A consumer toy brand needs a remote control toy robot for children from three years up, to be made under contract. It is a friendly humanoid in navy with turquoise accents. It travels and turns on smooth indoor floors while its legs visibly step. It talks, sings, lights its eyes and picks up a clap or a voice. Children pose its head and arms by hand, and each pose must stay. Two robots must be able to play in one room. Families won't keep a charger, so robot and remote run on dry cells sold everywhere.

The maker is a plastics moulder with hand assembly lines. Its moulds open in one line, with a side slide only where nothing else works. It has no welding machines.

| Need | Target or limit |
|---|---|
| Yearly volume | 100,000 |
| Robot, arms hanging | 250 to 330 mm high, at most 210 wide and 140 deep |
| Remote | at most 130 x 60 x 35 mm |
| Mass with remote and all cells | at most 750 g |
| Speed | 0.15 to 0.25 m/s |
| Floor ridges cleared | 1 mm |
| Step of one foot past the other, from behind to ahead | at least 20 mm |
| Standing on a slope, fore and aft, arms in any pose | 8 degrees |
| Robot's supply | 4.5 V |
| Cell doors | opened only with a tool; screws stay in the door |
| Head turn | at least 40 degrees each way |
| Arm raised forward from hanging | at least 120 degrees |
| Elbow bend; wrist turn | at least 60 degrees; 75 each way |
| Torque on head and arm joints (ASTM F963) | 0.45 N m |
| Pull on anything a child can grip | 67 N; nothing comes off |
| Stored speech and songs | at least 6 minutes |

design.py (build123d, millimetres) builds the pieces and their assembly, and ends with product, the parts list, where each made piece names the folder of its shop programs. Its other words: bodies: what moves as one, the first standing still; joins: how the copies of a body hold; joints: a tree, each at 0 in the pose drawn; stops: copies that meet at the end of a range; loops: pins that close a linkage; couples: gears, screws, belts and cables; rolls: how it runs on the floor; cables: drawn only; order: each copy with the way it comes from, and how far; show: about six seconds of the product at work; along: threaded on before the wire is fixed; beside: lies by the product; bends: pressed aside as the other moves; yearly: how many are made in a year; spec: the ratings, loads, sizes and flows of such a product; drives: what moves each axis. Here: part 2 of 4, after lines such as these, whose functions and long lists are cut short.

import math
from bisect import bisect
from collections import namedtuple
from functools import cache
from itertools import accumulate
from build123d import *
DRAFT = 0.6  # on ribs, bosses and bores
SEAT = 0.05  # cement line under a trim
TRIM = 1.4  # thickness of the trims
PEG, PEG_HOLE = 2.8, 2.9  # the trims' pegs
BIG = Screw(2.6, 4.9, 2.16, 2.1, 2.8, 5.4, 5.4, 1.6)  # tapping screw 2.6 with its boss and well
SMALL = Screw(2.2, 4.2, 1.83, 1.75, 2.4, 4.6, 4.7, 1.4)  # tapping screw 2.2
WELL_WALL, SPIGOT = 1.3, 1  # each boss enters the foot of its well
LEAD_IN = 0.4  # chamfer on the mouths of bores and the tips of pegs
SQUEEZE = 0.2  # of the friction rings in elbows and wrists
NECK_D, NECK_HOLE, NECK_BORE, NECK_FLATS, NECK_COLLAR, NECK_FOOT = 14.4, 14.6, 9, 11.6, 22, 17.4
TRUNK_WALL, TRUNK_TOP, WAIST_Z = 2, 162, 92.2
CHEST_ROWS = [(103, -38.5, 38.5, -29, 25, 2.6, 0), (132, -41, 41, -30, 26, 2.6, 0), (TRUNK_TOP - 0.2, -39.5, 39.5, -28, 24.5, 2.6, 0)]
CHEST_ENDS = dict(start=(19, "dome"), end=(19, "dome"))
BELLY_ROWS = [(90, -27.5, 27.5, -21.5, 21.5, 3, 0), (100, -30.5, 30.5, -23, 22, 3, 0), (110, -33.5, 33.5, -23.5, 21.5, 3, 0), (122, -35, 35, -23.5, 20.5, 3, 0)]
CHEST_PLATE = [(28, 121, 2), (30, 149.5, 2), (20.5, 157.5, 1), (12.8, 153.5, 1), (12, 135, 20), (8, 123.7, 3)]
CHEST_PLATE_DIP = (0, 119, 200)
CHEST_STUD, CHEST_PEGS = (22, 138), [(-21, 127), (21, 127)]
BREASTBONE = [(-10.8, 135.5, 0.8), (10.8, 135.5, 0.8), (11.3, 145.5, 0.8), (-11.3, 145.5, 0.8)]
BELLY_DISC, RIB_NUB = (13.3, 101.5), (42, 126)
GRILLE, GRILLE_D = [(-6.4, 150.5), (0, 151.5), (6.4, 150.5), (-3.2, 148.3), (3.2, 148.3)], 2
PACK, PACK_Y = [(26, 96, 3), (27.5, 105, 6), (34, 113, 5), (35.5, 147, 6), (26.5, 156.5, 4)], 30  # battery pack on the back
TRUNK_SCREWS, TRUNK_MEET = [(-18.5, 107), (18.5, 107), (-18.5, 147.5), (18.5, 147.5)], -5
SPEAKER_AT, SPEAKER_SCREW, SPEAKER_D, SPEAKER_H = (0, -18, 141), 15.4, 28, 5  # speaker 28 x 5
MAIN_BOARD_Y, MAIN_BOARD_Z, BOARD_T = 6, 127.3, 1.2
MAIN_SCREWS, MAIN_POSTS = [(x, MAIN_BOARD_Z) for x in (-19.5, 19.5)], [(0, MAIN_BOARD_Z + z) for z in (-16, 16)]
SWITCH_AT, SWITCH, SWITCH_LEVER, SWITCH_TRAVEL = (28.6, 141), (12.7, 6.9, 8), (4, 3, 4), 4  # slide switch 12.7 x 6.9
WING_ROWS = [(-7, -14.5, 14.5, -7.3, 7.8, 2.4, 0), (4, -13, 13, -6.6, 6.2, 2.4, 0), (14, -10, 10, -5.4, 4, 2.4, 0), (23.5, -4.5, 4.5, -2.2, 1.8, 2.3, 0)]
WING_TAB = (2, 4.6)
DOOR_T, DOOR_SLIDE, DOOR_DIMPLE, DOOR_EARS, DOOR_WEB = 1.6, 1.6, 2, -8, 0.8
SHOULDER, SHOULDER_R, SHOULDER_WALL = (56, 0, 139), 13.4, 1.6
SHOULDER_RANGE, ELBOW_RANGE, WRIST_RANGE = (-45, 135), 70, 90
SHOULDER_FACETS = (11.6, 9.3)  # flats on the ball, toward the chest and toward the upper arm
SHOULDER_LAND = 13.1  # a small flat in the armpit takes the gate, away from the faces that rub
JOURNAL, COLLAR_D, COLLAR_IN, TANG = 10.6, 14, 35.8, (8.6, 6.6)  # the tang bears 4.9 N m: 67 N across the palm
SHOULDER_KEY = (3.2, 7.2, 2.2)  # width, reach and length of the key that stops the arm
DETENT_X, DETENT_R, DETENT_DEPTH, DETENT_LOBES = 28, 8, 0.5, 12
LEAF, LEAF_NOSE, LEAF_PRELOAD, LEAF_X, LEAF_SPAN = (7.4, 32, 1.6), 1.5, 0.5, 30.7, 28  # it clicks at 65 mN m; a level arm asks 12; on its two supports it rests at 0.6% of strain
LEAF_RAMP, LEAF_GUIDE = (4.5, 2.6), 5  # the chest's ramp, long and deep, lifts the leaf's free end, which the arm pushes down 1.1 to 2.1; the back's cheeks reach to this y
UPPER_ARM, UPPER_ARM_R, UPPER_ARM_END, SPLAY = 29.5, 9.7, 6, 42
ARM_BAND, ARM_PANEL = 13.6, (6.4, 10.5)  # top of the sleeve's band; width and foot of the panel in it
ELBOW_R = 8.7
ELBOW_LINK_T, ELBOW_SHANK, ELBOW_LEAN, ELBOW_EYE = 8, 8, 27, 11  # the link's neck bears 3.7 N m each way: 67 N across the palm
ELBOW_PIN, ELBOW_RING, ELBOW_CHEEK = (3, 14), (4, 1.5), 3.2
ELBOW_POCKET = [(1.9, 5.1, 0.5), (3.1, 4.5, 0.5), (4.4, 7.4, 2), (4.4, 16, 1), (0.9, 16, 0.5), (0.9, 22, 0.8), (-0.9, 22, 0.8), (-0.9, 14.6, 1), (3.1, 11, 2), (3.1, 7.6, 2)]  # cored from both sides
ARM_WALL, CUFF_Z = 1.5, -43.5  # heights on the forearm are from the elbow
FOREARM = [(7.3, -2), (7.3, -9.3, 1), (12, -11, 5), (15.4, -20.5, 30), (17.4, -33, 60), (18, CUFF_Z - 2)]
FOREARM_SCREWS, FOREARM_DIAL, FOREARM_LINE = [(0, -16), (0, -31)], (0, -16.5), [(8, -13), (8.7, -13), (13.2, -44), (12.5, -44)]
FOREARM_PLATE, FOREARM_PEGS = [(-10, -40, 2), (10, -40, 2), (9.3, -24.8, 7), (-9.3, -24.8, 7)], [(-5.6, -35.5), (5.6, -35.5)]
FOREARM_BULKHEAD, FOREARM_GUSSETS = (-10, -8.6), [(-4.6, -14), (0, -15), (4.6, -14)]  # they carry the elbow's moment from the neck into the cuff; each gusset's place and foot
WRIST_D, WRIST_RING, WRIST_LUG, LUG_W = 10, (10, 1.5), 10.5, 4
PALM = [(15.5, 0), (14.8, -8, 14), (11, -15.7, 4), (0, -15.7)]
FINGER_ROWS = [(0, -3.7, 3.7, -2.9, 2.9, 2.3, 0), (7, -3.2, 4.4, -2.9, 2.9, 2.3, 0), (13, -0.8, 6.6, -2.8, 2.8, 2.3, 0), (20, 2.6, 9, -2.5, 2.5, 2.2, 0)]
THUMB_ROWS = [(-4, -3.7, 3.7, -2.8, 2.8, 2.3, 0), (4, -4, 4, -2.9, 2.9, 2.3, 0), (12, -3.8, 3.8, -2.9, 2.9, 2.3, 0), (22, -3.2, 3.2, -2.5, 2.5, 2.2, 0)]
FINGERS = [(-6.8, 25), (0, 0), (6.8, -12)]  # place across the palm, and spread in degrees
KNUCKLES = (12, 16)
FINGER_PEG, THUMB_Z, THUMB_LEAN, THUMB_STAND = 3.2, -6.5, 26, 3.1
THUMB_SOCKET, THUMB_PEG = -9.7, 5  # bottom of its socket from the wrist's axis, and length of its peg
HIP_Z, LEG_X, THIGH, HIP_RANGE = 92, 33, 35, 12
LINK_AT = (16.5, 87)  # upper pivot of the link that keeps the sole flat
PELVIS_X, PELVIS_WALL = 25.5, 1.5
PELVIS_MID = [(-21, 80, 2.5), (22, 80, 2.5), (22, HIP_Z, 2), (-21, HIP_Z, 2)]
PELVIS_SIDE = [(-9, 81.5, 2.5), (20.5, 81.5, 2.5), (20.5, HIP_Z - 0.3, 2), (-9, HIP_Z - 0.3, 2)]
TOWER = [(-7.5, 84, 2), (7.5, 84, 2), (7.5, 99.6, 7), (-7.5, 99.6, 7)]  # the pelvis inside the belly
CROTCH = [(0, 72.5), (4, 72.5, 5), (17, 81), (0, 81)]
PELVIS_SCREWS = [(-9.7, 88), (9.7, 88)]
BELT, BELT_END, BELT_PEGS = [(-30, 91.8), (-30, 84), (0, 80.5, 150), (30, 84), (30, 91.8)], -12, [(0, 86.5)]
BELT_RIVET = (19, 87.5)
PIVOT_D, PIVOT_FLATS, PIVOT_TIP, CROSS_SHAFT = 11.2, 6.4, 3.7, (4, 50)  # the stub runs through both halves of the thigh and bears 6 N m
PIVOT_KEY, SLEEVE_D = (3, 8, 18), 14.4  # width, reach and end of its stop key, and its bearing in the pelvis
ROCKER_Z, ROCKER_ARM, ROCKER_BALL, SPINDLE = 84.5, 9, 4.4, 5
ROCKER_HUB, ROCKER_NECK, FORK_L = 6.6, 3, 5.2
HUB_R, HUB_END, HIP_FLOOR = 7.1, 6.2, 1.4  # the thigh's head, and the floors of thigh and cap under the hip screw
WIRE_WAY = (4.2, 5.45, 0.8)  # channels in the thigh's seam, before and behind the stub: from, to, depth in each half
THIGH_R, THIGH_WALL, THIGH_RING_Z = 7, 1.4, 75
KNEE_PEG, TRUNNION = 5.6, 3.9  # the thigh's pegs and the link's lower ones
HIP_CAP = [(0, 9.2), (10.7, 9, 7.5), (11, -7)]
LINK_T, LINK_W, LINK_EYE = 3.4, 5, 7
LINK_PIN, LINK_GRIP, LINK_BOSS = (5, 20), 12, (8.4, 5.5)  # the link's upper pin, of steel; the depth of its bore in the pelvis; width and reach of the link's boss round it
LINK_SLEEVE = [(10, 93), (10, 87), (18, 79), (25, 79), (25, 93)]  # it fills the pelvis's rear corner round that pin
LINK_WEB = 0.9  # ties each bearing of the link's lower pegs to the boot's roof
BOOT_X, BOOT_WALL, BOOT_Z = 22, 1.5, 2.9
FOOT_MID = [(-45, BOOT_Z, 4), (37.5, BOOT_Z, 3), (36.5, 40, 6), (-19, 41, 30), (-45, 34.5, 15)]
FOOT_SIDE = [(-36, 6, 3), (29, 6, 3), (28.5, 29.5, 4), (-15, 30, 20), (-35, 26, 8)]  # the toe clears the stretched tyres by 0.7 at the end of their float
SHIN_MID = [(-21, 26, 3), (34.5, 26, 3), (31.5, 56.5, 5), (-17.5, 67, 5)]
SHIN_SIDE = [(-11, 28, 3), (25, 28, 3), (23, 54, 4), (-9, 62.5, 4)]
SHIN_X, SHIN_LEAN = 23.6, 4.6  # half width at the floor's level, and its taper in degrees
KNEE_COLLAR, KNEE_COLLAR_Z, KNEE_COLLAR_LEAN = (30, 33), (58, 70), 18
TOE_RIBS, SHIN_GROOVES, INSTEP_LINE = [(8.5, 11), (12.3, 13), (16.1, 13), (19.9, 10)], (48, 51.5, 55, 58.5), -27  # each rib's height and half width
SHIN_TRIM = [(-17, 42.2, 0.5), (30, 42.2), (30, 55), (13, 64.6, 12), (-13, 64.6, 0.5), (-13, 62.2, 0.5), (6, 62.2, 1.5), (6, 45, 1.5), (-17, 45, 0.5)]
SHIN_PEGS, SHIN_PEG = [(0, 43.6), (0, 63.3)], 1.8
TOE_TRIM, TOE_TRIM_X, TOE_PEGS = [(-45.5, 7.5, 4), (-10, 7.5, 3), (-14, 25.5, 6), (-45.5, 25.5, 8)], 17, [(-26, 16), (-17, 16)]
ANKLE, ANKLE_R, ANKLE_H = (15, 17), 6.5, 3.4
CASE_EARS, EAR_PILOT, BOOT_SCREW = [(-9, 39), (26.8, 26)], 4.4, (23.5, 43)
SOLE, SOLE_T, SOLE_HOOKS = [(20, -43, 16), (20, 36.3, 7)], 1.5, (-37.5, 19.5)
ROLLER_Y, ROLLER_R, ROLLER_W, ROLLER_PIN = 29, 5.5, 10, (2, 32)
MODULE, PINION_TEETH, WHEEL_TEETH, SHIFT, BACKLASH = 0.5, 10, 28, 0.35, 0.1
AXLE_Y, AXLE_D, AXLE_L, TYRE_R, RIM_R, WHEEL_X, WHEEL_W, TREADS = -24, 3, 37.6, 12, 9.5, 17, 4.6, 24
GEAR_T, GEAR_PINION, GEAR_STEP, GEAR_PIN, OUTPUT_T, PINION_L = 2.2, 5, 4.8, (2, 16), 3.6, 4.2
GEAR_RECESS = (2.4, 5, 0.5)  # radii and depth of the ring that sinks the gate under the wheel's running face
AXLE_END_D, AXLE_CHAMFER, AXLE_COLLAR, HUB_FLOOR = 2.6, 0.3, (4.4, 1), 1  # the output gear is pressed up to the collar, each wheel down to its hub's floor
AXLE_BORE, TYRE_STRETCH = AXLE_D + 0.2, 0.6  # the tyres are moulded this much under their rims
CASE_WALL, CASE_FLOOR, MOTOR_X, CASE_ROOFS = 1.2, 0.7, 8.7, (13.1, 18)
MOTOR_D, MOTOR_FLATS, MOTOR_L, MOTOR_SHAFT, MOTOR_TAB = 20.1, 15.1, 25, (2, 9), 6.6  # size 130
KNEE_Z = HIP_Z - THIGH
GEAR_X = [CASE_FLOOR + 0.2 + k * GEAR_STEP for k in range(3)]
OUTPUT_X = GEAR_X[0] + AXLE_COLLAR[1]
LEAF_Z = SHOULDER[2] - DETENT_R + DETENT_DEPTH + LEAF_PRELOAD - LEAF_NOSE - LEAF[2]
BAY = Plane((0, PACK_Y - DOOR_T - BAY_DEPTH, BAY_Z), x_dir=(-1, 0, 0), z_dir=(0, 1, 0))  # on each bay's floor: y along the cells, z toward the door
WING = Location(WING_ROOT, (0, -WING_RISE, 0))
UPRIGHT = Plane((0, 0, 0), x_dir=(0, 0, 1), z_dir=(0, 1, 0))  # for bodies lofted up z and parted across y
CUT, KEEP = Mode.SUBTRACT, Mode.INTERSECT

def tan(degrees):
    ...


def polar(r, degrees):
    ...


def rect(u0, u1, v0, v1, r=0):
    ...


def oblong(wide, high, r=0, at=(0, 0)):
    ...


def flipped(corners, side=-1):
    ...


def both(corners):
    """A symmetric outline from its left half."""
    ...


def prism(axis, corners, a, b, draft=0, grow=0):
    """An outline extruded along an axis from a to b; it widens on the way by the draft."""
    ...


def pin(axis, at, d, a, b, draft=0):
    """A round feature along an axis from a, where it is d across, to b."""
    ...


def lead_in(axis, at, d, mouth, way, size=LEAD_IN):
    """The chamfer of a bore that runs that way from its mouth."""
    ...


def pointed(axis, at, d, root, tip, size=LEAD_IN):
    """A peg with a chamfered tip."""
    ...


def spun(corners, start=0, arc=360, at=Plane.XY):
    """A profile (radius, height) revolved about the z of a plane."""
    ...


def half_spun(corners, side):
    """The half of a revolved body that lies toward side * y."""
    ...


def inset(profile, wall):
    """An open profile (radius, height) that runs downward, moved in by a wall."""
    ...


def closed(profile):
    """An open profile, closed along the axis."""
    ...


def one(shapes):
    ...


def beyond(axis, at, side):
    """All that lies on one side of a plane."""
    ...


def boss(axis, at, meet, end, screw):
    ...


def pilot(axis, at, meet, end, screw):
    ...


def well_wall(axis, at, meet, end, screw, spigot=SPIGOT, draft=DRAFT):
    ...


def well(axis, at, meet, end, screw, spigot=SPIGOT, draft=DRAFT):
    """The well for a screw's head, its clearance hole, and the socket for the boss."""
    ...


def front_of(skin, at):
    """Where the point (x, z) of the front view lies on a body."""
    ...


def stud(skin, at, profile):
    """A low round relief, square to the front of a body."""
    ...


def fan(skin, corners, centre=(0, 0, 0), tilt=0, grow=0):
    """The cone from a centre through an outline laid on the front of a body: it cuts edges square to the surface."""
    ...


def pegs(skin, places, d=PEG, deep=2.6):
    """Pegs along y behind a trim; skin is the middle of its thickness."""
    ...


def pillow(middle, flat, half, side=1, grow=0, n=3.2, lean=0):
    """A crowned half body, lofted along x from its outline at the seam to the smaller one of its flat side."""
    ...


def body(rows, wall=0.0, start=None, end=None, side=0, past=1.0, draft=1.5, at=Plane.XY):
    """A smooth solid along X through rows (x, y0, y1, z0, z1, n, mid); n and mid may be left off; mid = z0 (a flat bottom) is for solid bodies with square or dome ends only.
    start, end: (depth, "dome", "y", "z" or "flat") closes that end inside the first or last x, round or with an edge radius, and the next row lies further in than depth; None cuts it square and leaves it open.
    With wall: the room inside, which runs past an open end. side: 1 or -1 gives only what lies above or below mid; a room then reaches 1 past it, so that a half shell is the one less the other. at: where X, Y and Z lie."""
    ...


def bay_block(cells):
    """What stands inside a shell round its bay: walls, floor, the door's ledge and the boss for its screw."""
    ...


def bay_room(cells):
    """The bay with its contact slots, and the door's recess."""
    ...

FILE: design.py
# ---------------------------------------------------------------- Trunk


@cache
def chest_skin(side, wall=0):
    return body(CHEST_ROWS, wall, side=side, at=UPRIGHT, **CHEST_ENDS)


@cache
def belly_skin(side, wall=0):
    return body(BELLY_ROWS, wall, side=side, at=UPRIGHT)


def leaf_slot(s, narrower=0, taller=0):
    return oblong(LEAF[0] - narrower, LEAF[2] + taller, 0, (s * (LEAF_X - narrower / 2), LEAF_Z + LEAF[2] / 2 + 0.08))


def leaf_ramp(s):
    """: a rib that leads the detent leaf up into its pocket as the chest closes."""
    (long, drop), top = LEAF_RAMP, -LEAF_SPAN / 2
    slope = [(top - 20, LEAF_Z - 0.1), (top, LEAF_Z - 0.1), (top + long, LEAF_Z - drop), (top + long, LEAF_Z - drop - 1), (top - 20, LEAF_Z - drop - 1.5)]
    return prism("x", slope, s * LEAF_X - 2, s * LEAF_X + 2) & prism("y", oblong(1.4, 12, 0, (s * LEAF_X, LEAF_Z)), top + long + 0.1, top - 20, DRAFT)


def trunk_shell(side, outside, rooms, inside):
    """What chest and back share."""
    hands, deep, z = (-1, 1), side * 40, SHOULDER[2]
    ribs = [prism("y", rect(-40, 40, 80, WAIST_Z + 1.7), side * (TOWER[1][0] + 0.2), deep, DRAFT),  # the rim that catches the pelvis
            prism("y", rect(-30, 30, TRUNK_TOP - 2.2, 170), 0, deep, DRAFT),
            *[prism("y", flipped(rect(COLLAR_IN, 50, z - 15, z + 12), s), 0, deep, DRAFT) for s in hands],
            *[prism("y", flipped(rect(LEAF_X - LEAF[0] / 2, COLLAR_IN, LEAF_Z + 0.08, LEAF_Z + LEAF[2] + 0.08), s), LEAF_GUIDE if side > 0 else 0.6 - LEAF_SPAN / 2, deep, DRAFT, 1.25) for s in hands], *inside]
    sweep = rect(COLLAR_IN - 1, COLLAR_IN + SHOULDER_KEY[2] + 0.35, z - 10, z + SHOULDER_KEY[0] / 2 + 0.08)
    span = prism("y", oblong(2 * (SHOULDER[0] - SHOULDER_FACETS[0] - 0.1), 30, 0, (0, z)), 0, side * 10, -1)
    crown = prism("y", rect(-20, 20, TRUNK_TOP, 170), 0, deep, DRAFT)
    with BuildPart() as shell:
        add([chest_skin(side), half_spun(closed([(NECK_COLLAR / 2 - 0.5, TRUNK_TOP + 1), (NECK_COLLAR / 2 - 0.3, TRUNK_TOP - 5)]), side) - crown])
        add([belly_skin(side), *outside])
        add([pin("x", (0, z), COLLAR_D, s * COLLAR_IN, s * SHOULDER[0]) & span for s in hands])
        add([spun(closed([(0, 3), (3, 2.8, 2.6), (3.2, -4)]), 90 + 90 * side * s, 180, Plane((s * (RIB_NUB[0] - 0.5), 0, RIB_NUB[1]), x_dir=(0, 0, 1), z_dir=(s, 0, 0))) for s in hands])
        add(chest_skin(side, TRUNK_WALL).fuse(belly_skin(side, TRUNK_WALL), *rooms).cut(*ribs), mode=CUT)
        add(prism("y", rect(-50, 50, 70, WAIST_Z), -side, deep, DRAFT), mode=CUT)
        add([pin("x", (0, HIP_Z), 2 * HIP_CAP[-1][0] + 1.2, s * 20, s * 45) for s in hands], mode=CUT)
        add(prism("y", rect(-3.1, 3.1, 85, WAIST_Z + 2.5), 0, side * (TOWER[1][0] + 2.2)), mode=CUT)  # keys the pelvis
        add(pin("z", (0, 0), NECK_D + 0.1, 150, 170) & prism("z", oblong(20, NECK_FLATS + 0.1), 150, 170), mode=CUT)
        add(pin("z", (0, 0), NECK_FOOT + 0.3, 150, TRUNK_TOP - 1) - ribs[1], mode=CUT)
        add([pin("x", (0, z), JOURNAL + 0.25, s * 30, s * 50) for s in hands], mode=CUT)
        add([pin("x", (0, z), 2 * SHOULDER_KEY[1] + 0.8, s * 30, s * 50) & prism("y", flipped(sweep, s), 0, side * 10, -DRAFT) for s in hands], mode=CUT)  # its ends stop the arm
        add([pin("x", (0, z), 2 * DETENT_R + 0.6, s * DETENT_X, s * (COLLAR_IN + 1)).cut(*ribs[2:4]) for s in hands], mode=CUT)
        add([Rot(0, 0, 90 - 90 * s) * WING * prism("x", oblong(*WING_TAB), -3, 8, 0, 0.05) for s in hands], mode=CUT)
        add([prism("y", leaf_slot(s), side * (LEAF_SPAN / 2 - 0.05), side * (LEAF[1] / 2 + 0.15), 0, 0.1) for s in hands], mode=CUT)
    return shell.part


@cache
def make_chest():
    x, y, z = SPEAKER_AT
    clamps = [(s * SPEAKER_SCREW, z) for s in (-1, 1)]
    seat = pin("y", (x, z), SPEAKER_D + 2.4, y + 1.1, -35, 1) - pin("y", (x, z), SPEAKER_D - 2.6, y + 2, -35, -1)
    discs = [stud(belly_skin(-1), (s * BELLY_DISC[0], BELLY_DISC[1]), [(0, 1), (1.5, 1), (2, 1.7), (2.8, 1.7), (3.6, 0.7), (6.4, 0.5), (8.4, -1.9)]) for s in (-1, 1)]
    with BuildPart() as chest:
        add(trunk_shell(-1, discs + [prism("y", BREASTBONE, -20, -35, -3) & chest_skin(-1, -0.8)], [],
                        [seat, leaf_ramp(1), leaf_ramp(-1)] + [boss("y", at, TRUNK_MEET, -35, BIG) for at in TRUNK_SCREWS] + [boss("y", at, y + 1.1, -35, SMALL) for at in clamps]))
        add([prism("y", leaf_slot(s), -LEAF_SPAN / 2, 0.7 - LEAF_SPAN / 2, 45, 0.1) - leaf_ramp(s) for s in (-1, 1)], mode=CUT)  # the pockets' lead-ins
        add(pin("y", (x, z), SPEAKER_D + 0.2, y, y + 3, 2), mode=CUT)
        add([pilot("y", at, y + 1.1, y - 6.6, SMALL) for at in clamps], mode=CUT)
        add([pilot("y", at, TRUNK_MEET, -20, BIG) for at in TRUNK_SCREWS], mode=CUT)
        add([pin("y", at, GRILLE_D, y - 1, -35) for at in GRILLE], mode=CUT)
        add([pin("y", at, PEG_HOLE, -19, -35) for at in CHEST_PEGS], mode=CUT)
    return chest.part


@cache
def make_back():
    """: the back with its pack for three AA cells, the switch and the main board."""
    pack = prism("y", both(PACK), 0, PACK_Y, -1)
    pack = pack.fillet(1.2, pack.edges().group_by(Axis.Y)[-1])
    floor, roof = BAY.origin.Y, PACK_Y - DOOR_T - 0.2
    walls = [well_wall("y", at, TRUNK_MEET, floor, BIG, draft=1) for at in TRUNK_SCREWS]
    switch = oblong(SWITCH[1], SWITCH[0], 0, SWITCH_AT)
    inside = walls + [BAY * part for part in bay_block(3)] + [boss("y", at, MAIN_BOARD_Y, floor, SMALL) for at in MAIN_SCREWS] + [prism("y", switch, roof - 3, PACK_Y, 0, 1.6)]
    inside += [pin("y", at, 2.6, MAIN_BOARD_Y, floor, 1) for at in MAIN_POSTS]  # they back the board where its plugs go in
    with BuildPart() as back:
        add(trunk_shell(1, [pack], [prism("y", both(PACK), 1, roof, -1, -TRUNK_WALL)], inside))
        add([wall & beyond("y", 0, -1) for wall in walls])
        add(one([BAY * part for part in bay_room(3)]), mode=CUT)
        add([well("y", at, TRUNK_MEET, floor + 0.5, BIG, draft=1) for at in TRUNK_SCREWS], mode=CUT)
        add([pilot("y", at, MAIN_BOARD_Y, floor + 0.2, SMALL) for at in MAIN_SCREWS], mode=CUT)
        add(prism("y", switch, roof - 3.5, roof, 0, 0.05), mode=CUT)
        add(prism("y", oblong(SWITCH_LEVER[1] + 1, SWITCH_LEVER[0] + SWITCH_TRAVEL + 1, 0.5, SWITCH_AT), roof - 1, PACK_Y + 1), mode=CUT)
        add([prism("y", leaf_slot(s, 1.5), LEAF[1] / 2, roof - 1, -DRAFT) for s in (-1, 1)], mode=CUT)
        add([prism("y", leaf_slot(s, 0, 3), LEAF_SPAN / 2, LEAF_GUIDE - 0.1, DRAFT, 0.1) for s in (-1, 1)], mode=CUT)  # between the cheeks the leaf is free to bend
    return back.part


@cache
def make_chest_plate():
    skin = chest_skin(-1, -SEAT - TRIM)
    with BuildPart() as plate:
        add(skin & fan(chest_skin(-1), [CHEST_PLATE_DIP] + both(CHEST_PLATE), (0, 15, 134)))
        add([stud(skin, (s * CHEST_STUD[0], CHEST_STUD[1]), [(0, 1.5), (1.6, 1.4, 1), (2.6, 0.6), (4, 0.4), (5.2, -1)]) for s in (-1, 1)])
        add(chest_skin(-1, -2 * SEAT), mode=CUT)
        add(pegs(chest_skin(-1, -0.8), CHEST_PEGS))
    return plate.part


@cache
def make_left_wing():
    """A hollow horn that is cemented on the shoulder of the chest, along its own x."""
    seat = WING.inverse() * chest_skin(-1, -0.15)
    room = body(WING_ROWS[:3] + [(20.5, -6.5, 6.5, -3.3, 2.6, 2.3, 0)], 1.2, end=(2.5, "dome"), draft=0)
    web = prism("x", oblong(WING_TAB[0] - 0.4, 20), -8, 22, DRAFT)
    with BuildPart() as wing:
        add(body(WING_ROWS, end=(2.5, "dome"), draft=0))
        add(room - web, mode=CUT)
        add(seat, mode=CUT)
        add(Solid.extrude(seat.faces().filter_by(Plane.XZ).sort_by(SortBy.AREA)[-1], (0, 20, 0)), mode=CUT)  # the back slides out under it
        add(prism("x", oblong(WING_TAB[0] - 0.1, WING_TAB[1] - 0.1), -0.5, 6, DRAFT))  # its root locates it in the seam
    return wing.part


def make_right_wing():
    return mirror(make_left_wing(), Plane.XZ)


@cache
def make_detent_leaf():
    """: it spans from chest to back, and its nose clicks over the detent wheel."""
    wide, long, thick = LEAF
    with BuildPart() as leaf:
        with BuildSketch():
            RectangleRounded(wide, long, 0.5)
        extrude(amount=thick)
        with BuildSketch(Plane.YZ):
            with Locations((0, thick)):
                Circle(LEAF_NOSE)
        extrude(amount=wide / 2 - 0.3, both=True)
    return leaf.part


# ---------------------------------------------------------------- Arms


def splayed(shape):
    """From the left upper arm's frame (x its elbow's axis, z up the arm) to the robot's."""
    return shape.rotate(Axis.Y, -SPLAY)


def half_ball(r, side):
    return Solid.make_sphere(r, Plane((0, 0, 0), x_dir=(0.3, 0, 1), z_dir=(0, side, 0)), 0, 90)


def detent_blank(side):
    """: lobed wheel, stop key, journal and tang, along z from the centre of the shoulder ball."""
    start, step, wall = DETENT_X - SHOULDER[0], COLLAR_IN - 0.15 - SHOULDER[0], -SHOULDER_FACETS[0] - 0.1
    pitch, valley = 360 / DETENT_LOBES, DETENT_R - DETENT_DEPTH - 0.3
    with BuildPart() as wheel:
        with BuildSketch(Plane.XY.offset(start)):
            with BuildLine():
                for k in range(DETENT_LOBES):
                    ThreePointArc(polar(valley, k * pitch), polar(DETENT_R, (k + 0.5) * pitch), polar(valley, (k + 1) * pitch))
            make_face()
        extrude(amount=step - start)
        add(pin("z", (0, 0), JOURNAL + 0.1, step, wall, -DRAFT))
        add(prism("z", oblong(*TANG, 0.6), wall, 2.8, -DRAFT))
        wide, reach, long = SHOULDER_KEY
        add(prism("z", rect(-wide / 2, wide / 2, JOURNAL / 2 - 1, reach), step, step + long + 0.15, -DRAFT).rotate(Axis.Z, side * (sum(SHOULDER_RANGE) / 2 - 90)))
        add([pin("z", (0, 0), 10.6, start, step - 2, -DRAFT), pin("z", (0, 0), 6, start, wall - 2.2, -DRAFT)], mode=CUT)
    return wheel.part


def detent_hole():
    return pin("y", (0, 0), BIG.clear, -4, 32)


def detent_wheel(side):
    with BuildPart() as wheel:
        add(detent_blank(side))
        add(detent_hole(), mode=CUT)
    return wheel.part


def make_left_detent_wheel():
    return detent_wheel(1)


def make_right_detent_wheel():
    return detent_wheel(-1)


TANG_GRIP = TANG[1] / 2 - SHOULDER_FACETS[0] * tan(DRAFT)


def shoulder_half(side):
    """Half of the left shoulder ball: it clamps the detent wheel's tang and traps the elbow link's head."""
    def facets(less):
        a, b = (f - less for f in SHOULDER_FACETS)
        return [prism("y", rect(-20, -a, -15, 15), 0, side * 15, 1), splayed(prism("y", rect(-15, 15, -20, -b), 0, side * 15, 1))]
    post = boss("y", (0, 0), -TANG_GRIP, -15, BIG) if side < 0 else well_wall("y", (0, 0), TANG_GRIP, 15, BIG, 0)
    with BuildPart() as ball:
        add(half_ball(SHOULDER_R, side))
        add(facets(0), mode=CUT)
        add(prism("y", rect(-15, 15, -20, -SHOULDER_LAND), 0, side * 15, 1), mode=CUT)
        add(half_ball(SHOULDER_R - SHOULDER_WALL, side).cut(*facets(SHOULDER_WALL), post), mode=CUT)
        add(prism("y", oblong(8, TANG[0] + 0.1, 0, (-11, 0)), -side, side * (TANG[1] / 2 + 0.05)), mode=CUT)
        add(splayed(prism("y", oblong(ELBOW_LINK_T + 0.1, 8, 0, (0, -10)), -side, side * 3.55)), mode=CUT)
        add(pilot("y", (0, 0), -TANG_GRIP, -11.3, BIG) if side < 0 else well("y", (0, 0), TANG_GRIP, 15, BIG, 0), mode=CUT)
    return ball.part


@cache
def make_left_shoulder_front():
    return shoulder_half(-1)


@cache
def make_left_shoulder_back():
    return shoulder_half(1)


def make_right_shoulder_front():
    return mirror(make_left_shoulder_front(), Plane.YZ)


def make_right_shoulder_back():
    return mirror(make_left_shoulder_back(), Plane.YZ)


UPPER_ARM_TOP = UPPER_ARM - SHOULDER_FACETS[1] - 0.05


@cache
def make_upper_arm():
    """The sleeve between shoulder ball and elbow, about the elbow's centre."""
    tube = [(0, UPPER_ARM_TOP), (UPPER_ARM_R - 0.3, UPPER_ARM_TOP, 0.5), (UPPER_ARM_R - 0.1, UPPER_ARM_END)]
    band = [(UPPER_ARM_R - 0.4, ARM_BAND + 0.6), (UPPER_ARM_R + 0.1, ARM_BAND), (UPPER_ARM_R + 0.2, UPPER_ARM_END)]
    with BuildPart() as sleeve:
        add(spun(closed(band), 45))
        add(prism("z", oblong(ARM_PANEL[0], 30), ARM_PANEL[1], ARM_BAND + 1, 3), mode=CUT)
        add(spun(closed(tube), 45))
        add(pin("z", (0, 0), 2 * (UPPER_ARM_R - 1.3), UPPER_ARM_END, UPPER_ARM_TOP - ARM_WALL, -1), mode=CUT)
        with BuildSketch(Plane.XY.offset(UPPER_ARM_TOP)):
            Rectangle(ELBOW_LINK_T + 0.1, 11.1)
        extrude(amount=-2, mode=CUT)
    return sleeve.part


RING_FLOOR = ELBOW_LINK_T / 2 + 0.15 - (1 - SQUEEZE) * ELBOW_RING[1]


def shank_edge(z, side, play=0, lean=ELBOW_LEAN):
    """Where the elbow link's shank, which leans back, has its edge."""
    return z * tan(lean) + side * (ELBOW_SHANK / 2 + play) / math.cos(math.radians(lean)), z


@cache
def make_elbow_link():
    """: a link from the elbow's pin through the sleeve into the shoulder ball."""
    seat, catch, half = UPPER_ARM_TOP - ARM_WALL - 0.03, UPPER_ARM - SHOULDER_FACETS[1] + SHOULDER_WALL + 0.1, 7
    upper = [(half, seat), (5.5, seat), (5.5, UPPER_ARM_TOP - 0.1), (3.5, UPPER_ARM_TOP - 0.1), (3.5, catch), (5.5, catch), (5.5, catch + 2.4, 0.8)]
    bend = (half - shank_edge(0, 1)[0]) / tan(ELBOW_LEAN)
    corners = [shank_edge(0, 1), (half, bend, 1), *both(upper), (-half, 16.6, 1), (*shank_edge(10, -1), 2), shank_edge(0, -1)]
    with BuildPart() as link:
        for side in (-1, 1):
            face = side * ELBOW_LINK_T / 2
            add([prism("x", corners, 0, face, -DRAFT), pin("x", (0, 0), ELBOW_EYE, 0, face, -DRAFT)])
            add(prism("x", ELBOW_POCKET, side, face, 1), mode=CUT)
        add(pin("x", (0, 0), ELBOW_RING[0] + 2 * ELBOW_RING[1] + 0.4, RING_FLOOR, ELBOW_LINK_T), mode=CUT)  # for the friction ring
        add(pin("x", (0, 0), ELBOW_RING[0] + 2 * ELBOW_RING[1], 0, -ELBOW_LINK_T / 2 - 0.12))  # the land that takes the ring's thrust
        add(pin("x", (0, 0), ELBOW_PIN[0] - 0.06, -ELBOW_LINK_T, ELBOW_LINK_T), mode=CUT)
        add(lead_in("x", (0, 0), ELBOW_PIN[0] - 0.06, RING_FLOOR, -1, 0.3), mode=CUT)
    return link.part


@cache
def forearm_skin(side, wall=0):
    return half_spun(closed(inset(FOREARM, wall)), side)


def forearm_half(side):
    """Half of the left forearm, about the elbow's centre: knuckle, cuff and the wrist's bearing."""
    deep, end = side * 20, CUFF_Z + ARM_WALL + 0.1
    cheeks = [splayed(prism("y", flipped(rect(ELBOW_LINK_T / 2 + 0.15, ELBOW_LINK_T / 2 + 0.15 + ELBOW_CHEEK, -5.5, 11), s), 0, side * 9, DRAFT)) for s in (-1, 1)]  # hold the pin
    inside = cheeks + [prism("y", rect(-20, 20, *heights), 0, deep, DRAFT) for heights in (FOREARM_BULKHEAD, (CUFF_Z - 5, end))]
    inside += [splayed(prism("y", rect(-ELBOW_LINK_T / 2 - 1, ELBOW_LINK_T / 2 + 1, -4, 11), 0, side * 9, DRAFT) - pin("x", (0, 0), ELBOW_EYE + 0.5, -ELBOW_R, ELBOW_R))]  # it backs the elbow's stop
    inside += [prism("y", rect(x - 0.6, x + 0.6, foot, FOREARM_BULKHEAD[0] + 0.5), side * (SPIGOT + 0.2), deep, DRAFT) for x, foot in FOREARM_GUSSETS]
    if side < 0:
        inside += [boss("y", at, 0, deep, SMALL) for at in FOREARM_SCREWS]
    else:
        walls = [well_wall("y", at, 0, deep, SMALL) for at in FOREARM_SCREWS]
        inside += walls + [prism("y", flipped(rect(WRIST_LUG - 2.5, WRIST_LUG - 0.5, end - 1, end + 2.9), s), LUG_W / 2 + 0.02, deep, DRAFT) for s in (-1, 1)]  # the wrist's stops
    slot = [shank_edge(z, s, 0.02, lean) for s, lean in ((1, ELBOW_LEAN), (-1, ELBOW_LEAN - ELBOW_RANGE)) for z in (0, 10)[::s]]
    with BuildPart() as arm:
        add([half_ball(ELBOW_R, side), forearm_skin(side)])
        if side < 0:
            add(stud(forearm_skin(side), FOREARM_DIAL, [(0, 0.5), (4, 0.3), (4.6, 0.8), (5.4, 0.7), (7.4, -2.2)]))
            add([prism("y", flipped(FOREARM_LINE, s), -1, deep) - forearm_skin(side, 0.4) for s in (-1, 1)], mode=CUT)
        add(prism("y", rect(-25, 25, CUFF_Z - 5, CUFF_Z), 0, deep, DRAFT), mode=CUT)
        add(half_ball(ELBOW_R - ARM_WALL, side).fuse(forearm_skin(side, ARM_WALL)).cut(*inside), mode=CUT)
        add(splayed(prism("x", slot, -ELBOW_LINK_T / 2 - 0.5, ELBOW_LINK_T / 2 + 0.5)).cut(*cheeks), mode=CUT)  # its ends stop the elbow
        add(splayed(pin("x", (0, 0), ELBOW_PIN[0] + 0.12, -ELBOW_PIN[1] / 2 - 0.45, ELBOW_PIN[1] / 2 + 0.45)), mode=CUT)
        add(pin("z", (0, 0), WRIST_D + 0.25, CUFF_Z - 1, end + 1), mode=CUT)
        if side < 0:
            add([pilot("y", at, 0, front_of(forearm_skin(-1, ARM_WALL), at).Y + 1, SMALL) for at in FOREARM_SCREWS], mode=CUT)
            add([pin("y", at, PEG_HOLE, -12, deep) for at in FOREARM_PEGS], mode=CUT)
        else:
            add([wall & beyond("y", 0, -1) for wall in walls])
            add([well("y", at, 0, deep, SMALL) for at in FOREARM_SCREWS], mode=CUT)
    return arm.part


@cache
def make_left_forearm_front():
    return forearm_half(-1)


@cache
def make_left_forearm_back():
    return forearm_half(1)


def make_right_forearm_front():
    return mirror(make_left_forearm_front(), Plane.YZ)


def make_right_forearm_back():
    return mirror(make_left_forearm_back(), Plane.YZ)


@cache
def make_forearm_plate():
    with BuildPart() as plate:
        add(forearm_skin(-1, -SEAT - 1.2) - forearm_skin(-1, -SEAT))
        add(prism("y", FOREARM_PLATE, -5, -25), mode=KEEP)
        add(pegs(forearm_skin(-1, -0.7), FOREARM_PEGS, deep=2))
    return plate.part


WRIST_FLANGE, PALM_BOSS = ARM_WALL + 0.1 + (1 - SQUEEZE) * WRIST_RING[1], -1.2  # heights over the cuff's end


@cache
def make_wrist_bush():
    """: screwed to the palm, it turns in the cuff and presses the friction ring."""
    with BuildPart() as bush:
        add(pin("z", (0, 0), WRIST_D + 0.1, WRIST_FLANGE, PALM_BOSS - 2, -DRAFT))
        with BuildSketch(Plane.XY.offset(WRIST_FLANGE)):
            Circle(WRIST_D / 2 + 2.3)
            with Locations((0, -WRIST_LUG / 2)):
                RectangleRounded(LUG_W, WRIST_LUG, 0.5)
        extrude(amount=1.4)
        add(well("z", (0, 0), PALM_BOSS, 6, BIG, 0), mode=CUT)
        add([pin("z", (0, 0), BIG.boss + 0.2, PALM_BOSS, -5), prism("z", oblong(20, 1.4), PALM_BOSS, -5)], mode=CUT)
    return bush.part


def palm_blank():
    floor = PALM[-1][1] + ARM_WALL
    inside = [boss("z", (0, 0), PALM_BOSS, floor - 1, BIG), prism("z", oblong(40, 1.1), PALM_BOSS - 0.2, floor - 1, DRAFT)]
    inside += [pin("z", (0, y), FINGER_PEG + 2.2, floor + 2.5, floor - 1) for y, _ in FINGERS if y]
    inside += [prism("z", rect(-2.5, 2.5, -20, THUMB_SOCKET + 0.8), THUMB_Z + 2.6, floor - 1, DRAFT)]
    room = inset(PALM, ARM_WALL)
    with BuildPart() as palm:
        add(spun(closed(PALM), 60))
        add(spun(closed([(room[0][0], 0.5)] + room[1:]), 60).cut(*inside), mode=CUT)
        add(pilot("z", (0, 0), PALM_BOSS, PALM_BOSS - 8, BIG), mode=CUT)
        add([pin("z", (0, y), FINGER_PEG + 0.06, floor + 3, floor - 3, DRAFT) for y, _ in FINGERS], mode=CUT)
    return palm.part


def thumb_hole():
    return pin("y", (0, THUMB_Z), FINGER_PEG + 0.1, THUMB_SOCKET, -40)


@cache
def make_palm():
    with BuildPart() as palm:
        add(palm_blank())
        add(thumb_hole(), mode=CUT)
    return palm.part


def knuckles(rows, shift=0):
    """The grooves between the joints of a digit."""
    core = body(rows, 0.35)
    return [prism("x", oblong(30, 10), x + shift - 0.3, x + shift + 0.3) - core for x in KNUCKLES]


@cache
def make_finger():
    """It runs along x and curls toward y."""
    with BuildPart() as finger:
        add(body(FINGER_ROWS, end=(3.2, "dome")))
        add(knuckles(FINGER_ROWS), mode=CUT)
        add(pin("x", (0, 0), FINGER_PEG, 0, -4))
    return finger.part


@cache
def make_thumb():
    with BuildPart() as thumb:
        add(body(THUMB_ROWS, start=(3.6, "dome"), end=(3.2, "dome")))
        add(knuckles(THUMB_ROWS, 2), mode=CUT)
        add(pin("z", (0, 0), FINGER_PEG, -1, -THUMB_STAND - THUMB_PEG, -DRAFT))
    return thumb.part


# ---------------------------------------------------------------- Pelvis and legs; heights are from the floor


@cache
def pelvis_skin(side, grow=0):
    return pillow(PELVIS_MID, PELVIS_SIDE, PELVIS_X, side, grow, 2.6)


PIVOT_START = ROCKER_ARM - 2.1  # the fork's inner face
SLEEVE_START, PIVOT_SHOULDER = PIVOT_START + FORK_L + 0.15, LEG_X - THIGH_R - 0.2


def pelvis_half(side):
    """The left half (side 1) has the screws' wells, the right half their bosses."""
    x, start, wall, y, mouth = side * PELVIS_X, -90 * side, PELVIS_WALL, TOWER[1][0], side * SLEEVE_START
    posts = [well_wall("x", at, 0, x, SMALL) if side > 0 else boss("x", at, 0, x, SMALL) for at in PELVIS_SCREWS]
    posts += [prism("x", rect(u - 1.6, u + 1.6, v, HIP_Z), -SPIGOT - 0.2, x, DRAFT) for u, v in PELVIS_SCREWS if side < 0]  # webs tie the bosses to the roof
    eye, sleeve = prism("x", LINK_SLEEVE, x - side * (LINK_GRIP + 1), x, DRAFT), pin("x", (0, HIP_Z), SLEEVE_D, mouth, x, DRAFT)
    key = [polar(PIVOT_KEY[1] + 0.6, -90 + s * HIP_RANGE) for s in (-1, 1)]
    edge = polar(PIVOT_KEY[0] / 2 + 0.02, HIP_RANGE)
    sweep = both([(edge[0], HIP_Z + edge[1]), (key[1][0] + edge[0], HIP_Z + key[1][1] + edge[1])])
    with BuildPart() as pelvis:
        add([pelvis_skin(side), prism("x", TOWER, 0, x - side * 0.1, -DRAFT), spun(CROTCH, start, 180)])
        add(prism("x", rect(-y - 2.4, y + 2.4, WAIST_Z + 1.85, WAIST_Z + 3.5), 0, side * 16, -DRAFT))  # the ledge that the trunk's rim catches
        add(prism("x", rect(-y - 2, y + 2, HIP_Z - 1, WAIST_Z + 2), 0, side * 3))
        add(pelvis_skin(side, -wall).cut(*posts, eye, sleeve), mode=CUT)
        add(prism("x", TOWER, -side, mouth, -DRAFT, -wall + 0.2).cut(*posts), mode=CUT)
        add(spun([(0, CROTCH[0][1] + wall), (3.6, CROTCH[0][1] + wall + 0.1), (10.5, PELVIS_MID[0][1] - 0.7), (10.5, PELVIS_MID[0][1] - 0.2), (0, PELVIS_MID[0][1] + 0.2)], start, 180), mode=CUT)
        add(pin("z", (0, 0), SPINDLE + 0.2, 70, ROCKER_Z), mode=CUT)
        add([pin("x", (0, HIP_Z), PIVOT_D + 0.2, side * PIVOT_START, x + side, -DRAFT), lead_in("x", (0, HIP_Z), PIVOT_D, mouth, side, 0.3)], mode=CUT)
        add(prism("x", sweep, side * (PIVOT_KEY[2] + 0.15), mouth - side * 0.5, DRAFT), mode=CUT)  # the key's slot stops the leg
        add([pin("x", LINK_AT, LINK_PIN[0] + 0.15, x - side * LINK_GRIP, x + side, DRAFT), lead_in("x", LINK_AT, LINK_PIN[0] + 0.4, x, -side, 0.3)], mode=CUT)  # blind, so that the pin can't walk out of the link
        add([pin("y", at, PEG_HOLE, -17, -25) for at in BELT_PEGS], mode=CUT)
        if side > 0:
            add([post & beyond("x", 0, -1) & beyond("z", HIP_Z - 2, -1) for post in posts])
        add([well("x", at, 0, x + 1, SMALL) if side > 0 else pilot("x", at, 0, -18, SMALL) for at in PELVIS_SCREWS], mode=CUT)
    return pelvis.part


@cache
def make_left_pelvis():
    return pelvis_half(1)


@cache
def make_right_pelvis():
    return pelvis_half(-1)

@cache
def make_belt():
    whole = lambda grow: one([pillow(tall(PELVIS_MID), tall(PELVIS_SIDE), PELVIS_X, side, grow, 2.6) for side in (-1, 1)])
    tall = lambda corners: [(y, z + math.copysign(6, z - 86), r) for y, z, r in corners]
    badge = prism("y", oblong(24, 7, 3.4, BELT_PEGS[0]), -15, -30, -3)
    with BuildPart() as belt:
        add(whole(SEAT + TRIM) & prism("y", BELT, BELT_END, -30, -DRAFT))
        add(whole(SEAT + TRIM + 0.5) & badge)
        add([whole(SEAT + TRIM + 0.5) & pin("y", (s * BELT_RIVET[0], BELT_RIVET[1]), 2.8, -15, -30, -2) for s in (-1, 1)])
        add(whole(SEAT), mode=CUT)
        add([pin("y", at, PEG, PELVIS_MID[0][0] - 1, PELVIS_MID[0][0] + 2) for at in BELT_PEGS])
    return belt.part


def stub(start, end, play=0):
    """The flatted end of the hip pivot, about the hip's axis, from x = start to end."""
    flats = PIVOT_FLATS + play - 2 * (start - PIVOT_SHOULDER) * tan(DRAFT)
    return pin("x", (0, 0), PIVOT_D + play, PIVOT_START, end, -DRAFT) & prism("x", oblong(flats, 14), start, end, -DRAFT)


@cache
def make_hip_pivot():
    """: the left one, about the hip's axis. Its fork takes the rocker, and its key stops the swing."""
    inner, tip, drop, bore = PIVOT_START, LEG_X + PIVOT_TIP, HIP_Z - ROCKER_Z, CROSS_SHAFT[0] + 0.2
    gap, (wide, reach, key_end), floor = ROCKER_BALL / 2 + 0.05, PIVOT_KEY, CROSS_SHAFT[1] / 2 + 0.2
    fork = both([(gap + 2.3, 0.5), (gap + 2.25, -drop - 1.6, 0.5)])
    with BuildPart() as pivot:
        add([pin("x", (0, 0), PIVOT_D, inner, PIVOT_SHOULDER, -DRAFT), prism("x", fork, inner, inner + FORK_L, -DRAFT)])
        add(prism("x", rect(-gap, gap, -drop - 4, -drop + gap + 0.3, 1), inner + FORK_L, inner - 1, DRAFT), mode=CUT)
        add(prism("x", rect(-wide / 2, wide / 2, -reach, -3), key_end, inner + FORK_L, DRAFT))
        add(stub(PIVOT_SHOULDER, tip) & prism("x", oblong(PIVOT_FLATS - 1.2, PIVOT_D - 1.6, 2.4), tip, tip - 3, 45).fuse(beyond("x", tip - 3, -1)))
        add([pin("x", (0, 0), bore, floor, inner, DRAFT), lead_in("x", (0, 0), bore + 0.4, inner, 1)], mode=CUT)
        add(pilot("x", (0, 0), tip, floor - 0.2, BIG), mode=CUT)
    return pivot.part


@cache
def make_rocker():
    """: it ties the two hips, so that they swing in opposition."""
    floor, shaft = PELVIS_MID[0][1] + PELVIS_WALL + 0.15 - ROCKER_Z, HIP_Z - CROSS_SHAFT[0] / 2 - 0.2 - ROCKER_Z
    tip, hub = CROTCH[0][1] + 0.2 - ROCKER_Z, ROCKER_HUB / 2
    with BuildPart() as rocker:
        add(spun(closed([(1.5, shaft, 0.5), (1.6, -floor), (hub - 0.1, -floor), (hub, 0), (hub - 0.1, floor), (SPINDLE / 2 + 0.03, floor), (SPINDLE / 2 - 0.05, tip, 0.4)]), 90))
        add([pin("x", (0, 0), ROCKER_NECK, s * ROCKER_ARM, s * 2, 8) for s in (-1, 1)])
        with Locations((-ROCKER_ARM, 0), (ROCKER_ARM, 0)):
            Sphere(ROCKER_BALL / 2, rotation=(0, 0, 90))
        add([pin("y", (0, 0), 2.6, s * 0.8, s * 5, 2) for s in (-1, 1)], mode=CUT)  # cored out
    return rocker.part


CAP_SEAT, CAP_BOSS = PIVOT_TIP + 0.05 + HIP_FLOOR, BIG.well + 2 * WELL_WALL  # the hip cap's boss enters the outer thigh


def thigh_half(side):
    """Half of a thigh, about the leg's middle; side -1 lies against the pelvis. The motor's leads are laid in its seam."""
    x, start, z, hip, foot = side * THIGH_R, -90 * side, THIGH_RING_Z, (0, HIP_Z), KNEE_Z - 4.2
    ring = [(0, z + 2), (THIGH_R - 0.2, z + 2), (THIGH_R + 2.3, z + 0.4, 0.4), (THIGH_R + 2.3, z - 0.4, 0.4), (THIGH_R - 0.2, z - 2), (0, z - 2)]
    tube = lambda r, low, high: spun(closed([(r, high), (r, low)]), start, 180)
    face = HUB_END if side > 0 else PIVOT_SHOULDER - LEG_X
    post = well_wall("x", (0, z), 0, x * 2, SMALL) if side < 0 else boss("x", (0, z), 0, x * 2, SMALL)
    socket = Pos(-LEG_X, 0, HIP_Z) * stub(PIVOT_SHOULDER - 1, LEG_X + PIVOT_TIP + 0.05, 0.06)
    mouth = min(face, 0)
    with BuildPart() as thigh:
        add([tube(THIGH_R, foot, HIP_Z), spun(ring, start, 180), pin("x", hip, 2 * HUB_R, 0, face, -DRAFT)])
        add([pin("x", (0, KNEE_Z), KNEE_PEG + 2, side * 4, x + side * 0.1), pointed("x", (0, KNEE_Z), KNEE_PEG, x, x + side * 3)])
        add(tube(THIGH_R - THIGH_WALL, foot - 1, HIP_Z).cut(post, pin("x", hip, 2 * HUB_R, 0, x, DRAFT)), mode=CUT)
        add(pin("x", (0, KNEE_Z), KNEE_PEG - 2.8, side * 3, x + side * 1.6, -DRAFT), mode=CUT)  # cored out
        add([prism("x", flipped(rect(*WIRE_WAY[:2], HIP_Z - 9, HIP_Z + 9), s), side * WIRE_WAY[2], 0, 2) for s in (-1, 1)], mode=CUT)
        add(socket, mode=CUT)
        add(prism("x", oblong(PIVOT_FLATS + 0.6, PIVOT_D + 0.2, 2.6, hip), mouth, mouth + 1, -45), mode=CUT)  # its lead-in
        if side < 0:
            add(post & beyond("x", 0, 1))
            add(well("x", (0, z), 0, x * 2, SMALL), mode=CUT)
        else:
            add(pilot("x", (0, z), 0, THIGH_R + 0.3, SMALL), mode=CUT)
            add([pin("x", hip, CAP_BOSS + 0.2, CAP_SEAT, x + 1, 5), pin("x", hip, BIG.clear, PIVOT_TIP, x)], mode=CUT)
    return thigh.part


@cache
def make_inner_thigh():
    return thigh_half(-1)


@cache
def make_outer_thigh():
    return thigh_half(1)


@cache
def make_hip_cap():
    """It covers the thigh's head and the leads, and the hip screw holds it; about the hip's axis."""
    room, r = inset(HIP_CAP, 1.3), THIGH_R + 0.1
    notch = pin("z", (0, 0), 2 * r, -15, 0).fuse(prism("z", [(0, -r + 0.01), (0, r - 0.01), (-9, r + 0.15), (-9, -r - 0.15)], -15, 0))
    with BuildPart() as cap:
        add(spun(closed(HIP_CAP), 90, at=Plane.YZ))
        add(spun(closed(room[:-1] + [(room[-1][0], -8)]), 90, at=Plane.YZ), mode=CUT)
        add(notch, mode=CUT)
        add(pin("x", (0, 0), CAP_BOSS, CAP_SEAT, 8.2, DRAFT))
        add(well("x", (0, 0), CAP_SEAT, 10, BIG._replace(floor=HIP_FLOOR), 0), mode=CUT)
    return cap.part


@cache
def make_leg_link():
    """: it is as long as the thigh and parallel to it; about its upper pin, which points to the pelvis."""
    (wide, reach), hole = LINK_BOSS, LINK_PIN[0] - 0.06
    with BuildPart() as link:
        for side in (-1, 1):
            x = side * LINK_T / 2
            add([prism("x", rect(-LINK_W / 2, LINK_W / 2, -THIGH, 0), 0, x, -1), *[pin("x", (0, z), LINK_EYE, 0, x, -1) for z in (0, -THIGH)]])
            add(pointed("x", (0, -THIGH), TRUNNION, x, x + side * 3))
        add([pin("x", (0, 0), wide, 0, end, -1) for end in (LINK_T / 2, -reach)])
        add([pin("x", (0, 0), hole, -reach - 1, LINK_T / 2 - 1), lead_in("x", (0, 0), hole, -reach, 1, 0.3)], mode=CUT)  # the pin is pressed down to its floor
    return link.part


@cache
def foot_skin(side, grow=0):
    return pillow(FOOT_MID, FOOT_SIDE, BOOT_X, side, grow)


@cache
def shin_skin(side, grow=0):
    return pillow(SHIN_MID, SHIN_SIDE, SHIN_X, side, grow, lean=SHIN_LEAN)


LINK_LOW = (LINK_AT[0], LINK_AT[1] - THIGH)


def boot_half(side):
    """Half of the left boot, about the leg's middle; the outer one (side 1) has the screws' wells."""
    x, wall = side * (BOOT_X + 3), BOOT_WALL
    screws = [(at, side * CASE_FLOOR, 0) for at in CASE_EARS] + [(BOOT_SCREW, 0, SPIGOT)]
    posts = [well_wall("x", at, meet, x, BIG, spigot) if side > 0 else boss("x", at, meet, x, BIG) for at, meet, spigot in screws]
    bearings = [((0, KNEE_Z), THIGH_R + 0.25, KNEE_PEG + 0.2, 17), (LINK_LOW, LINK_T / 2 + 0.15, TRUNNION + 0.2, 17), ((ROLLER_Y, ROLLER_R), ROLLER_W / 2 + 0.25, ROLLER_PIN[0] + 0.15, ROLLER_PIN[1] / 2 + 0.2)]
    web = prism("x", oblong(LINK_WEB, 10, 0, (LINK_LOW[0], LINK_LOW[1] + 5)), side * (LINK_T / 2 + 0.7), x, DRAFT)
    swing, top = (KNEE_COLLAR_Z[1] - KNEE_Z) * tan(HIP_RANGE) + 0.6, KNEE_Z + 3.5
    collar = lambda less: prism("z", oblong(*KNEE_COLLAR, 14.5), KNEE_COLLAR_Z[0], KNEE_COLLAR_Z[1] + 1, -KNEE_COLLAR_LEAN, -less) & prism("x", rect(-30, 30, 50, KNEE_COLLAR_Z[1] - less), 0, x, -1)
    with BuildPart() as boot:
        add([foot_skin(side), shin_skin(side)])
        add(collar(0))
        add([prism("x", rect(-50, -38, z - 0.8, z + 0.8), 0, side * half, -2) & foot_skin(side, 0.5) for z, half in TOE_RIBS])
        add(foot_skin(side, -wall).fuse(shin_skin(side, -wall), collar(wall + 0.3)).cut(*posts, web, *[pin("x", at, d + 2.2, side * a, x, DRAFT) for at, a, d, _ in bearings]), mode=CUT)
        add(prism("z", oblong(2 * THIGH_R + 0.6, 2 * (THIGH_R + swing), THIGH_R + 0.2), top + 4, 75), mode=CUT)
        add(prism("z", rect(-LINK_T / 2 - 0.14, LINK_T / 2 + 0.14, 5, LINK_AT[0] + 4.8), top - 5, 75), mode=CUT)
        add(prism("x", rect(SOLE_HOOKS[0] + 1.5, SOLE_HOOKS[1] - 1.5, -1, 7), -side, side * (WHEEL_X + WHEEL_W / 2 + 0.9), -DRAFT), mode=CUT)  # open over the sole
        add(prism("x", rect(*SOLE_HOOKS, -1, 6), -side, side * 4.1, -DRAFT), mode=CUT)  # notches that keep the sole's hooks in the middle
        add(prism("x", oblong(2 * ROLLER_R + 1, 10, 0, (ROLLER_Y, 0)), -side, side * (ROLLER_W / 2 + 0.25), -DRAFT), mode=CUT)
        add([pin("x", at, d, side * a, side * b, -DRAFT) for at, a, d, b in bearings], mode=CUT)
        add([lead_in("x", at, d, side * a, side) for at, a, d, _ in bearings], mode=CUT)
        add(prism("x", rect(INSTEP_LINE - 0.3, INSTEP_LINE + 0.3, TOE_TRIM[2][1] + 0.8, 45), 0, x, DRAFT) - foot_skin(side, -0.4), mode=CUT)
        add([prism("x", rect(-25, -11, z - 0.3, z + 0.3), 0, x, DRAFT) - shin_skin(side, -0.4) for z in SHIN_GROOVES], mode=CUT)
        add([pin("x", at, PEG_HOLE, side * (BOOT_X - 3), x) for at in TOE_PEGS + [ANKLE]], mode=CUT)
        add([pin("y", at, SHIN_PEG + 0.1, -15, -25) for at in SHIN_PEGS], mode=CUT)
        if side > 0:
            add(posts[-1] & beyond("x", 0, -1))
        else:
            add([pointed("x", at, EAR_PILOT, -CASE_FLOOR, CASE_FLOOR - 0.1, 0.3) for at in CASE_EARS])  # the gear case hangs on them
        add([well("x", at, meet, x, BIG, spigot) if side > 0 else pilot("x", at, -meet, -18, BIG) for at, meet, spigot in screws], mode=CUT)
    return boot.part


@cache
def make_left_boot_cover():
    return boot_half(1)


@cache
def make_left_boot_shell():
    return boot_half(-1)


def make_right_boot_cover():
    return mirror(make_left_boot_cover(), Plane.YZ)


def make_right_boot_shell():
    return mirror(make_left_boot_shell(), Plane.YZ)


@cache
def make_sole():
    """A plate under the boot, trapped by two hooks, with ways for wheels and roller."""
    top, ledge = BOOT_Z - 0.05, BOOT_Z + BOOT_WALL + 0.2
    with BuildPart() as sole:
        add(prism("z", both(SOLE), top, top - SOLE_T))
        add([prism("z", oblong(8, 18.6, 1, (s * (WHEEL_X - WHEEL_W / 2 + 3.2), AXLE_Y)), 0, 5) for s in (-1, 1)], mode=CUT)
        add(prism("z", oblong(ROLLER_W + 0.8, 10.6, 1, (0, ROLLER_Y)), 0, 5), mode=CUT)
        for y, way in zip(SOLE_HOOKS, (-1, 1)):
            add(prism("z", oblong(8.4, 2.6, 0, (0, y + way * 1.1)), 0, 5), mode=CUT)
            add(prism("z", oblong(8, 1.5, 0, (0, y - way * 0.95)), top, ledge + 0.1))
            add(prism("z", oblong(8, 3.7, 0, (0, y + way * 0.15)), ledge, ledge + 1.2))
    return sole.part


@cache
def make_left_shin_trim():
    whole = lambda grow: shin_skin(1, grow).fuse(shin_skin(-1, grow))
    with BuildPart() as trim:
        add(whole(SEAT + 1.2) & prism("y", SHIN_TRIM, -11, -30, -DRAFT))
        add(whole(SEAT), mode=CUT)
        add([pin("y", at, SHIN_PEG, front_of(shin_skin(1), (0.5, at[1])).Y + 1.6, -25) & whole(0.7) for at in SHIN_PEGS])
    return trim.part


def make_right_shin_trim():
    return mirror(make_left_shin_trim(), Plane.YZ)


@cache
def make_left_toe_trim():
    with BuildPart() as trim:
        add(foot_skin(1, SEAT + 1.2) & prism("x", TOE_TRIM, TOE_TRIM_X, 30, -DRAFT))
        add(foot_skin(1, SEAT), mode=CUT)
        add([pin("x", at, PEG, BOOT_X + 0.5, BOOT_X - BOOT_WALL + 0.1) for at in TOE_PEGS])
    return trim.part


def make_right_toe_trim():
    return mirror(make_left_toe_trim(), Plane.YZ)


@cache
def make_ankle_cap():
    with BuildPart() as cap:
        add(spun(closed([(0, ANKLE_H), (ANKLE_R - 2, ANKLE_H - 0.4, 3), (ANKLE_R - 0.02, 0.9), (ANKLE_R, 0)])))
        with BuildSketch():
            Circle(PEG / 2)
        extrude(amount=-BOOT_WALL + 0.1)
    return cap.part


@cache
def make_heel_roller():
    """: crowned, so that the boot can turn on it."""
    half = [(ROLLER_PIN[0] / 2 + 0.16, ROLLER_W / 2), (2.3, ROLLER_W / 2), (2.4, 0.8), (ROLLER_R - 1.9, 0.8), (ROLLER_R - 1.8, ROLLER_W / 2 - 0.5), (ROLLER_R - 0.6, ROLLER_W / 2 - 0.5), (ROLLER_R - 0.05, 1.2)]
    with BuildPart() as roller:
        add(spun(half + [(ROLLER_R, 0)] + [(r, -z) for r, z in half[::-1]] + [(ROLLER_PIN[0] / 2 + 0.1, 0)]))
    return roller.part


# ---------------------------------------------------------------- Wheel drive


def teeth(count, shift):
    """The face of an involute gear, with a tooth on its x."""
    pitch, angle = MODULE * count / 2, math.radians(20)
    base, tip, root = pitch * math.cos(angle), pitch + MODULE * (1 + shift), pitch - MODULE * (1.25 - shift)
    tip -= 0.06 * (shift > 0)
    involute = lambda a: math.tan(a) - a
    half = lambda r: math.degrees((math.pi / 2 + 2 * shift * math.tan(angle) - BACKLASH / MODULE / 2) / count + involute(angle) - involute(math.acos(min(base / r, 1))))
    start = max(base, root)
    edges = []
    for k in range(count):
        at = k * 360 / count
        flanks = [[polar(r, at + s * half(r)) for r in (start, (2 * start + tip) / 3, tip)] for s in (-1, 1)]
        feet = [polar(root, at + s * half(start)) for s in (-1, 1)]
        edges += [Edge.make_three_point_arc(*flank) for flank in flanks] + [Edge.make_line(flanks[0][2], flanks[1][2]), Edge.make_line(feet[1], polar(root, at + 360 / count - half(start)))]
        edges += [Edge.make_line(foot, flank[0]) for foot, flank in zip(feet, flanks) if start > root]
    return Face(Wire(edges))


@cache
def make_pinion():
    """It is pressed on until the flat ram meets the end of the motor's shaft."""
    with BuildPart() as gear:
        extrude(teeth(PINION_TEETH, SHIFT), PINION_L, (0, 0, 1))
        Hole(MOTOR_SHAFT[0] / 2 - 0.03, 2 * PINION_L)
        add(lead_in("z", (0, 0), MOTOR_SHAFT[0] - 0.06, 0, 1, 0.3), mode=CUT)
    return gear.part


@cache
def make_compound_gear():
    with BuildPart() as gear:
        extrude(teeth(PINION_TEETH, SHIFT), GEAR_PINION, (0, 0, 1))
        extrude(Pos(0, 0, GEAR_PINION) * teeth(WHEEL_TEETH, -SHIFT), GEAR_T, (0, 0, 1))
        Hole(GEAR_PIN[0] / 2 + 0.04, 2 * GEAR_PINION)
        add(lead_in("z", (0, 0), GEAR_PIN[0] + 0.08, 0, 1, 0.3), mode=CUT)
        with BuildSketch(Plane.XY.offset(GEAR_PINION + GEAR_T)):
            Circle(GEAR_RECESS[1])
            Circle(GEAR_RECESS[0], mode=CUT)
        extrude(amount=-GEAR_RECESS[2], mode=CUT)
    return gear.part


@cache
def make_output_gear():
    with BuildPart() as gear:
        extrude(teeth(WHEEL_TEETH, -SHIFT), OUTPUT_T, (0, 0, 1))
        Hole(AXLE_D / 2 - 0.04, 2 * OUTPUT_T)
        for face, way in ((0, 1), (OUTPUT_T, -1)):
            add(lead_in("z", (0, 0), AXLE_D - 0.08, face, way, 0.3), mode=CUT)
            with BuildSketch(Plane.XY.offset(face)):
                Circle(5)
                Circle(3.3, mode=CUT)
            extrude(amount=way * 0.8, mode=CUT)
    return gear.part


def axle_profile():
    """From end to end: the wheels' seats are thinner, so that their knurls pass gear and bearings."""
    r, seat, end, hub = AXLE_D / 2, AXLE_END_D / 2, AXLE_L / 2, WHEEL_X - WHEEL_W / 2
    half = [(0, end), (seat - AXLE_CHAMFER, end), (seat, end - AXLE_CHAMFER), (seat, hub), (r, hub - 0.4)]
    ring = [(r, GEAR_X[0]), (AXLE_COLLAR[0] / 2, GEAR_X[0]), (AXLE_COLLAR[0] / 2, OUTPUT_X), (r, OUTPUT_X)]
    return [(u, -v) for u, v in half] + ring + half[::-1]


@cache
def make_axle():
    with BuildPart() as axle:
        add(spun(axle_profile()))
    return axle.part


@cache
def make_wheel():
    """The ridge round its rim keeps the tyre on; its blind hub points outward, along z."""
    w, floor, bore = WHEEL_W / 2, AXLE_L / 2 - WHEEL_X, AXLE_END_D / 2 - 0.03
    rim = [(3.3, 0.75), (RIM_R - 1.7, 0.75), (RIM_R - 1.6, w - 0.1), (RIM_R - 0.4, w - 0.1)]
    hub = [(3.2, -w), (bore + LEAD_IN, -w), (bore, LEAD_IN - w), (bore, floor), (0, floor), (0, floor + HUB_FLOOR), (3.2, floor + HUB_FLOOR, 0.5)]
    with BuildPart() as wheel:
        add(spun(hub + rim + [(RIM_R, 0)] + [(r, -z) for r, z in rim[::-1]]))
    return wheel.part


@cache
def make_tyre():
    w = WHEEL_W / 2 - 0.1
    with BuildPart() as tyre:
        for side in (-1, 1):
            add(pin("z", (0, 0), 2 * TYRE_R, 0, side * w, -3))
            add(pin("z", (0, 0), 2 * RIM_R - TYRE_STRETCH, 0, side * w, -math.degrees(math.atan(0.4 / w))), mode=CUT)
        with BuildSketch():
            with PolarLocations(TYRE_R, TREADS, 180 / TREADS):
                Rectangle(1.2, 1)
        extrude(amount=w, both=True, mode=CUT)
    return tyre.part


CASE_BEARING = WHEEL_X - WHEEL_W / 2 - 0.2  # the wheels' hubs run against the case here
